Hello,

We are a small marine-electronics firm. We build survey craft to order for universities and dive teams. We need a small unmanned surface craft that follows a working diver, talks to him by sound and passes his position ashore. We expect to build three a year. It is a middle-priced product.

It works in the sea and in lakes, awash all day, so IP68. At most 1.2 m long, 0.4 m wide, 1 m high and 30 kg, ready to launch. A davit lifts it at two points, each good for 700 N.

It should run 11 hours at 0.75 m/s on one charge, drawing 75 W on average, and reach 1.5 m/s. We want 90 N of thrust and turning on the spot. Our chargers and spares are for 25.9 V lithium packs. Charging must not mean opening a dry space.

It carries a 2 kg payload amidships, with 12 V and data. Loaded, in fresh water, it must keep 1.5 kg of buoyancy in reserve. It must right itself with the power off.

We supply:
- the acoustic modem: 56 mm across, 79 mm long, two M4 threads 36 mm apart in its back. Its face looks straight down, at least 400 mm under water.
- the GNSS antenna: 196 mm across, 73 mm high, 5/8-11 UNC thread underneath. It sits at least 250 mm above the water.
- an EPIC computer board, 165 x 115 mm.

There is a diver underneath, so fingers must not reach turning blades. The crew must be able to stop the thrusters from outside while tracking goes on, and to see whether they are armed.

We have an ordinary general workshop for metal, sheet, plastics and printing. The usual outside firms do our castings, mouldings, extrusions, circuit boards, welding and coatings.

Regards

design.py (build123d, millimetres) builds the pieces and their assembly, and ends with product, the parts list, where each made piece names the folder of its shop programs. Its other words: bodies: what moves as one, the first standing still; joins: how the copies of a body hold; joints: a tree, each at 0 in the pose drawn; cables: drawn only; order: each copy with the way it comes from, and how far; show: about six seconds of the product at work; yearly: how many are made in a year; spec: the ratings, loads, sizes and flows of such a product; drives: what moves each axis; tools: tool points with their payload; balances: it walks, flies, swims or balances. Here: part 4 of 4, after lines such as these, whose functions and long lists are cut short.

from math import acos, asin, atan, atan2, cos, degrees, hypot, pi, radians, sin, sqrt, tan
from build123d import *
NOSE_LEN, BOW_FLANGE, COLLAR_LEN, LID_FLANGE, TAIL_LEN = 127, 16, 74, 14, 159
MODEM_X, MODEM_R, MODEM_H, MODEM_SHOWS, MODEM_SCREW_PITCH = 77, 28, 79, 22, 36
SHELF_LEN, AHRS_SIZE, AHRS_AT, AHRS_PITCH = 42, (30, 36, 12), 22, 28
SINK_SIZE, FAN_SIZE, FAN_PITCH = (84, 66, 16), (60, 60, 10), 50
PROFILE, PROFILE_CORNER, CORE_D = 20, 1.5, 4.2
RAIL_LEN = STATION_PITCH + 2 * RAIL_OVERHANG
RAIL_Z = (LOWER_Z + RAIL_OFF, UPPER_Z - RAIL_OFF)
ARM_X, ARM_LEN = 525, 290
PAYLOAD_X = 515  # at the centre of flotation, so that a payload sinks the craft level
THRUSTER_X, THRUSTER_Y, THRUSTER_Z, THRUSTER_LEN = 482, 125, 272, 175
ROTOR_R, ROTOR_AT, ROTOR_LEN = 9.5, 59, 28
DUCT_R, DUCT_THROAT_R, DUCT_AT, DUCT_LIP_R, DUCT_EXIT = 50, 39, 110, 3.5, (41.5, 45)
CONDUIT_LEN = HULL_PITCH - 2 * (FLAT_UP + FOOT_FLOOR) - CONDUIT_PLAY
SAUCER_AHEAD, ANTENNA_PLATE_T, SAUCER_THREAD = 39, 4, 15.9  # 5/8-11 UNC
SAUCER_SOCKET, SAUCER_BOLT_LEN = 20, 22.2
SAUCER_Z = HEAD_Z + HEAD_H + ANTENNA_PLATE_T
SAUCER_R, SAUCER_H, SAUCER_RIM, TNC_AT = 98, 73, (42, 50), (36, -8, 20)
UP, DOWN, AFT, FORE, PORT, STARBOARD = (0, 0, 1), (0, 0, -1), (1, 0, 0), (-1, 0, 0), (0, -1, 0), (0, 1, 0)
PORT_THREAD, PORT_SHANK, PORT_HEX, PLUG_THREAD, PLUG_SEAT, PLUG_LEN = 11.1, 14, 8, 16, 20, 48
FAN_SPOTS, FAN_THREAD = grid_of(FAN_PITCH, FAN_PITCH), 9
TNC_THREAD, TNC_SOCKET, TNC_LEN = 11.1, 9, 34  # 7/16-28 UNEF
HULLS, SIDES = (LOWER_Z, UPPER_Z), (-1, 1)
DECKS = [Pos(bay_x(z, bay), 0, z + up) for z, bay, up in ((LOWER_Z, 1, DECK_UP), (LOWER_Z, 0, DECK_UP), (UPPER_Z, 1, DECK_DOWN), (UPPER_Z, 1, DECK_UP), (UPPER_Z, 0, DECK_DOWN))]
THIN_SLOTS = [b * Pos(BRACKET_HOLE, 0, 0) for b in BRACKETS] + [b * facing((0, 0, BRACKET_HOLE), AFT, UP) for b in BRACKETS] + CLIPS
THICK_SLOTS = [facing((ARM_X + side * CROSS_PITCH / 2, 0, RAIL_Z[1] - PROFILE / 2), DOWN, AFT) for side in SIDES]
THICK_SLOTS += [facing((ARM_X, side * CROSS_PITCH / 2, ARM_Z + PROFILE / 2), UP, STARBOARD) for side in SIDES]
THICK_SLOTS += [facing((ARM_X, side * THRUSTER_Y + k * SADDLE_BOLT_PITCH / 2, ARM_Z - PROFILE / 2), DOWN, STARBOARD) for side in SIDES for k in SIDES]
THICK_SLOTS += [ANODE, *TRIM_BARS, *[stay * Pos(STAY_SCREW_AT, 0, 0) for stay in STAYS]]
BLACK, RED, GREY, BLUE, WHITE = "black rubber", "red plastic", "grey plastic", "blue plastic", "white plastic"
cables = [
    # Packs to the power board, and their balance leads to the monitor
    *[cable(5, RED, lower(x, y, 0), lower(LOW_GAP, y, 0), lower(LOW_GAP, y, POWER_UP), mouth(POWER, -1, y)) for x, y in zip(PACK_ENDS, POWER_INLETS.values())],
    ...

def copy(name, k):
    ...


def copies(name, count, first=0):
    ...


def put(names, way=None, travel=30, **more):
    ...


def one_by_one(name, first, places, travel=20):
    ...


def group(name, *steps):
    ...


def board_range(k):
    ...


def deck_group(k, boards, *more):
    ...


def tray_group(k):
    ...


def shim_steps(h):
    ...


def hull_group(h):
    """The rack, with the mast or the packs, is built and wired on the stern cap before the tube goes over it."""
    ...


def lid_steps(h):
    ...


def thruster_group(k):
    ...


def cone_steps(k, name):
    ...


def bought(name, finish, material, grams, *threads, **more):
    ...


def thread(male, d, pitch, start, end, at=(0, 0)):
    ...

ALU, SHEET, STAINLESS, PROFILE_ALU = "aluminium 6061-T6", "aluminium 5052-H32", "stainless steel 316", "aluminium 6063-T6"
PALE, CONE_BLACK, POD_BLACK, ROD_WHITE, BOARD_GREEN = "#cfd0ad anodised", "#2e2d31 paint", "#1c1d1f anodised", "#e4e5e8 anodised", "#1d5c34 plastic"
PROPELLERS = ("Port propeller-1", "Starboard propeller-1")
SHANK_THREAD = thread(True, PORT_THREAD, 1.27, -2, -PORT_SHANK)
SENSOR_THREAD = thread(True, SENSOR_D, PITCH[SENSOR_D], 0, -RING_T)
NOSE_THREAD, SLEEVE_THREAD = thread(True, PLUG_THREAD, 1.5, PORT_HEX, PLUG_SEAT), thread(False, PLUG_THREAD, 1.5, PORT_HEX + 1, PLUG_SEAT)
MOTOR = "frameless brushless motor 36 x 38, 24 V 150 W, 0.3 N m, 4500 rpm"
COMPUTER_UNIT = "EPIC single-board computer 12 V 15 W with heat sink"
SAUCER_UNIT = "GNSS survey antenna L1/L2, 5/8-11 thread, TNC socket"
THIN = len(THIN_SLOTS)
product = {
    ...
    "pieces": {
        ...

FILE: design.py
        "Charge socket": bought("wet-mate in-line connector, 2 pins, 300 V 10 A a pin", "black plastic", "acetal (POM)", 14, NOSE_THREAD),
        "Charge cap": bought("wet-mate dummy plug with locking sleeve, 2 pins", "black plastic", "acetal (POM)", 10, SLEEVE_THREAD),
        "Vent plug": bought("pressure relief valve and vacuum-test port 7/16-20 UNF, 6 mm bore, opens at 0.3 bar", "stainless steel", STAINLESS, 28, SHANK_THREAD),
        "Port nut": bought("thin nut 7/16-20 UNF", "brass", "brass C360", 5, thread(False, PORT_THREAD, 1.27, 0, 5)),
        "Cable plug": bought("wet-mate cable plug with locking sleeve, 4 pins, 300 V 10 A a pin", "black plastic", "acetal (POM)", 16, SLEEVE_THREAD),
        "Dummy plug": bought("wet-mate dummy plug with locking sleeve, 4 pins", "black plastic", "acetal (POM)", 10, SLEEVE_THREAD),
        "Acoustic modem": bought("acoustic modem 56 x 79, 12-48 V 3.5 W", "#1f3f9a plastic", "acetal (POM)", 235, *[thread(False, 4, 0.7, MODEM_H, MODEM_H - 10, (0, side * MODEM_SCREW_PITCH / 2)) for side in SIDES]),
        "Battery pack": bought("lithium-polymer battery pack 7S 25.9 V 18 Ah with protection and thermistor", "#2c3f66 plastic", "PVC", 2800),
        "Battery monitor": bought("battery monitor and balancer board 2 x 7S with charge-enable output, 0.3 W", BOARD_GREEN, "FR4", 55),
        "Computer": bought(COMPUTER_UNIT, BOARD_GREEN, "FR4", 210),
        "Computer heat sink": bought(COMPUTER_UNIT, POD_BLACK, PROFILE_ALU, 120, *[thread(False, 3, 0.5, SINK_SIZE[2], SINK_SIZE[2] - FAN_THREAD, at) for at in FAN_SPOTS]),
        "Fan": bought("fan 60 x 60 x 10, 12 V 1.2 W, 25 m3/h", "black plastic", "PBT-GF30", 25),
        "GNSS receiver": bought("RTK GNSS receiver board 5 V 1 W", BOARD_GREEN, "FR4", 35),
        "Radio": bought("802.11 radio board 5 V 3 W", "#1f3f7a plastic", "FR4", 35),
        "Attitude unit": bought("attitude and heading sensor 5 V 0.2 W", "#8a2430 paint", ALU, 20, *[thread(False, 3, 0.5, 0, 7, (0, side * AHRS_PITCH / 2)) for side in SIDES]),
        "Reed switch": bought("latching reed switch M5 x 25, 100 V 0.5 A", "#6f8fd0 plastic", "ABS", 2, SENSOR_THREAD),
        "Stop lamp": bought("LED indicator M5 x 25 with resistor, 24 V 10 mA", "#6f8fd0 plastic", "ABS", 2, SENSOR_THREAD),
        "Leak probe": bought("leak sensor probe M5 x 25, 5 V", WHITE, "ABS", 2, SENSOR_THREAD),
        "Stator": bought(MOTOR, "copper", "electrical steel M270-35A", 150), "Rotor": bought(MOTOR, "blackened steel", "steel C45", 43),
        "Motor driver": bought("sensorless brushless motor driver 36 V 12 A, I2C", BOARD_GREEN, "FR4", 9),
        "Rod antenna": bought("rod antenna 2.4 GHz with M6 stud and lead", "black plastic", "ABS", 28, thread(True, 6, 1, 0, -11)),
        "Saucer base": bought(SAUCER_UNIT, "#5d666b paint", "aluminium A380", 330, thread(False, SAUCER_THREAD, 2.31, 0, SAUCER_SOCKET),
                              {"male": True, "d": TNC_THREAD, "pitch": 0.91, "from": list(TNC_AT), "to": [TNC_AT[0], TNC_AT[1] - TNC_SOCKET, TNC_AT[2]]}),
        "Radome": bought(SAUCER_UNIT, "#e6e6de plastic", "ASA", 120),
        "Coax plug": bought("TNC coaxial plug", "chrome", "brass C360", 16, thread(False, TNC_THREAD, 0.91, 1, TNC_SOCKET)),
    },
    "bodies": {"craft": [], **{name: [copy("Propeller shaft", k), copy("Rotor", k), *copies("Bearing inner ring", 2, 2 * k), copy("Drive pin", k), PROPELLERS[k], copy("Propeller washer", k), copy("Propeller nut", k)]
                               for k, name in enumerate(("port rotor", "starboard rotor"))}},
    # Screws in the thrusters, the frame and the antenna mount go in with threadlocker; none is used on those that come near acrylic
    "joins": [
        *[[copy("Clinch nut", k), sheet, "press"] for k, sheet in enumerate([s for s in copies("Deck", 5) + copies("Battery tray", 2) + copies("Tray cover", 2) for _ in range(4)] + 2 * ["Sensor shelf-1"])],
        *[[name, copy("Deck", k), "press"] for k in range(len(DECKS)) for name in copies("Standoff", *board_range(k))],
        *[[copy(name, k), copy("Battery tray", k // 2), how] for name, how in (("Trim stud", "press"), ("End pad", "glue")) for k in range(4)],
        *[[copy("Side pad", k), copy(("Battery tray", "Tray cover")[k % 2], k // 2), "glue"] for k in range(4)],
        *[[copy("Face pad", k), sheet, "glue"] for k, sheet in enumerate(copies("Deck", 2) + copies("Battery tray", 2))],
        *[[copy("Pull tab", k), copy("Battery pack", k), "glue"] for k in range(2)],
        *[[copy("Bolster", k), rail, "glue"] for k, rail in enumerate(3 * ["Rail-1"] + 2 * ["Rail-2"])],
        *[[copy("Profile cap", k), bar, "press"] for k, bar in enumerate(2 * copies("Rail", 2) + 2 * ["Cross-arm-1"])],
        *[[copy("Seam tape", k), cap, "glue"] for k, cap in enumerate(copies("Bow cap", 2) + copies("Stern lid", 2))],
        *[[copy("Lower band", k), copy("Liner", k), "clamp"] for k in range(2)],
        *[[copy("Half band", k), copy("Liner", 2 + k % 2), "clamp"] for k in range(4)],
        *[[copy("Liner", k), copy("Hull tube", k // 2), "clamp"] for k in range(4)],
        *[join for k in range(2) for join in (
            [copy("Saddle strap", k), copy("Thruster housing", k), "clamp"], [copy("Stator", k), copy("Thruster housing", k), "glue"], [copy("Rotor", k), copy("Propeller shaft", k), "glue"],
            *[[ring, copy("Thruster housing", k), "press"] for ring in copies("Lip seal", 2, 2 * k)],
            [copy("Bearing inner ring", 2 * k), copy("Propeller shaft", k), "press"], [copy("Bearing inner ring", 2 * k + 1), copy("Propeller shaft", k), "press"])],
        ["Nose float-1", "Nose cone-1", "glue"], ["Tail float-1", "Tail cone-1", "glue"], ["Mast-1", "Mast foot-1", "glue"],
        ["Mast sleeve-1", "Mast-1", "glue"],  # the tape fuses to itself as it is wound on
        ["Relief band-1", "Masthead-1", "press"],  # it grips by its own stretch
        *[[copy("Hull O-ring", k), ("Lower stern cap-1", "Upper stern cap-1", *copies("Bow cap", 2))[k // 2], "press"] for k in range(8)],  # so do these, in their grooves

        *[["Conduit-1", ring, "press"] for ring in copies("Conduit O-ring", 4)],  # the squeezed rings grip it, and it slides by hand between the floors of its feet
        ["Computer heat sink-1", "Computer-1", "glue"],
        *[[grommet, "Cable tail-1", "press"] for grommet in (*copies("Tail grommet", 2), "Socket grommet-1")],
        ["Charge socket-1", "Socket grommet-1", "press"],
        *[[grommet, "Tail cone-1", "press"] for grommet in copies("Blind grommet", 2)],  # split ones take their place when a payload is wired
        ["Grommet-1", "Masthead-1", "glue"], ["Grommet-2", "Mast foot-1", "glue"],
        ["Magnetic key-1", "Pennant staff-1", "press"],  # the slit cup grips it, and it pulls out by hand
        ["Pennant-1", "Pennant staff-1", "glue"], *[[tie, held, "tie"] for tie in copies("Cable tie", 2) for held in ("Mast-1", "Pennant staff-1")],
    ],
    "joints": [{"name": f"{name} propeller", "type": "hinge", "on": "craft", "moves": f"{name} rotor", "at": [THRUSTER_X + ROTOR_AT, side * THRUSTER_Y, THRUSTER_Z], "axis": list(AFT)}
               for name, side in zip(("port", "starboard"), SIDES)],
    "drives": [{"joint": f"{name} propeller", "by": [copy("Stator", k), copy("Rotor", k)], "rated": 0.3, "peak": 0.4, "speed": 4500 * 6} for k, name in enumerate(("port", "starboard"))],
    "tools": [{"on": "Rail-1", "at": [PAYLOAD_X, 0, RAIL_Z[0] + PROFILE / 2], "payload_kg": 2}],
    "balances": True,
    "cables": cables,
    "order": [
        # The frame
        put("Rail-1"), put(copies("Slot nut", 3) + copies("Slot nut", 4, 12) + copies("Slot nut", 4, THIN + 8), FORE, RAIL_LEN),
        put(copies("Corner bracket", 3), UP), put(copies("Bracket screw", 3), UP, 35),
        *[s for k in range(3) for s in (group(f"post {k + 1}", put(copy("Post", k)), put(copy("Slot nut", 6 + k), DOWN), put(copy("Slot nut", 9 + k), UP),
                                                *([put("Stay-1", DOWN), put("Stay-2", UP)] if k == 2 else [])), put(f"@post {k + 1}", UP))],
        put(copies("Post screw", 3), DOWN, 35), *one_by_one("Bracket screw", 6, THIN_SLOTS[6:9], 35),
        group("upper rail", put("Rail-2"), put(copies("Slot nut", 3, 3) + copies("Slot nut", 2, THIN) + [copy("Slot nut", THIN + 12)], FORE, RAIL_LEN), put(copies("Corner bracket", 3, 3), DOWN), put(copies("Bracket screw", 3, 3), DOWN, 35),
              put("Cross plate-1", DOWN), put(copies("Frame screw", 2), DOWN)),
        put("@upper rail", UP, 40), put(copies("Post screw", 3, 3), UP, 35), *one_by_one("Bracket screw", 9, THIN_SLOTS[9:12], 35),
        group("cross-arm", put("Cross-arm-1"), put(copies("Slot nut", 6, THIN + 2), PORT, ARM_LEN), put(copies("Saddle", 2), DOWN), put(copies("Frame screw", 4, 4), DOWN, 35), put("Profile cap-5", PORT), put("Profile cap-6", STARBOARD)),
        put("@cross-arm", PORT, ARM_LEN, path=[[0, 0, -2], [0, 0, -30]]), put(copies("Frame screw", 2, 2), UP),
        put(copies("Profile cap", 2), FORE), put(copies("Profile cap", 2, 2), AFT), put("Anode-1", PORT), put(copies("Trim bar", 2), UP), *one_by_one("Frame screw", 8, THICK_SLOTS[8:]),
        put(copies("Bolster", 3), DOWN), put(copies("Bolster", 2, 3), UP),
        *[s for k, way in ((0, PORT), (2, STARBOARD)) for s in (put(copies("Cable clip", 2, k), way), put(copies("Bracket screw", 2, 12 + k), way))],
        # The thrusters
        *[s for k in range(2) for s in (thruster_group(k), put(f"@thruster {k + 1}", DOWN, 80), put(copy("Saddle strap", k), DOWN), put(copies("Strap screw", 4, 4 * k), DOWN))],
        # The hulls
        deck_group(0, "Power board-1"), deck_group(1, "Battery monitor-1"), tray_group(0), tray_group(1), hull_group(0),
        put("@lower hull", DOWN, 60), *shim_steps(0), put(copies("Band bolt", 4), PORT, 45), put(copies("Band washer", 4), STARBOARD), put(copies("Band nut", 4), STARBOARD), put("Conduit-1", UP, CONDUIT_LEN),
        deck_group(2, ["Computer-1", "Computer heat sink-1"], put("Fan-1", UP), put(copies("Fan screw", 4), UP)), deck_group(3, ["GNSS receiver-1", "Radio-1"]), deck_group(4, "Converter board-1"), hull_group(1),
        put("@upper hull", UP, 60), put(copies("Half band", 2), PORT, 80), put(copies("Half band", 2, 2), STARBOARD, 80), *shim_steps(1), put(copies("Band spacer", 4), UP),
        put(copies("Band bolt", 8, 4), PORT, 45), put(copies("Band washer", 8, 4), STARBOARD), put(copies("Band nut", 8, 4), STARBOARD),
        *lid_steps(0), *lid_steps(1),
        group("pennant", put("Pennant staff-1"), put("Pennant-1", AFT), put("Magnetic key-1", DOWN)), put("@pennant", AFT), put(copies("Cable tie", 2), in_place="tied"),
        # Plugs and cones
        put([*copies("Cable plug", 2), "Charge plug-1", *copies("Dummy plug", 3)], AFT, 50), put("Cable plug-3", FORE, 70),
        group("modem nose", put("Modem nose-1"), put("Acoustic modem-1", DOWN, 75), put(copies("Modem screw", 2), UP, 15, path=[[0, 0, 15], [70, 0, 0]])),
        *[group(f"upper {end.lower()}", put(f"{end} cone-1"), put(f"{end} float-1", way, TAIL_LEN)) for end, way in (("Nose", AFT), ("Tail", FORE))],
        *[s for k, name in enumerate(("@modem nose", "@upper nose", "Cable tail-1", "@upper tail")) for s in cone_steps(k, name)],
        group("charge socket", put("Charge socket-1"), put("Socket grommet-1", PORT, 35), put("Charge cap-1", PORT)), put("@charge socket", PORT, 60),
        put(copies("Tail grommet", 2), UP, 35), put(copies("Blind grommet", 2), DOWN, 35), put(copies("Seam tape", 4), in_place="wound"),
    ],
    "show": [{"move": {"port propeller": port, "starboard propeller": starboard}, "seconds": seconds, "steady": True}
             for port, starboard, seconds in ((1440, -1440, 2), (2340, -540, 1.5), (1440, -1440, 1.5), (720, -720, 1))],
    # Ballasted, it floats level with about 44 mm of the upper hull out of the sea, and the centre of mass about 26 mm under the centre of buoyancy.
    # With 2 kg at the tool point it stays level within half a degree, 28 mm show (20 in fresh water), and 3 kg of buoyancy is in reserve (2 in fresh water)
    "spec": {"grams": 23400, "size": [None, 2 * (THRUSTER_Y + DUCT_R), SAUCER_Z + SAUCER_H], "volts": 25.9, "watts": 75, "run_hours": 11, "ip": 68,
             "loads": [*[{"on": name, "newtons": 52, "way": list(FORE)} for name in PROPELLERS], *[{"joint": f"{name} propeller", "newton_metres": 0.4} for name in ("port", "starboard")],
                       *[{"on": copy("Band spacer", 2 * k), "newtons": 700, "way": list(UP)} for k in range(2)]]},
}
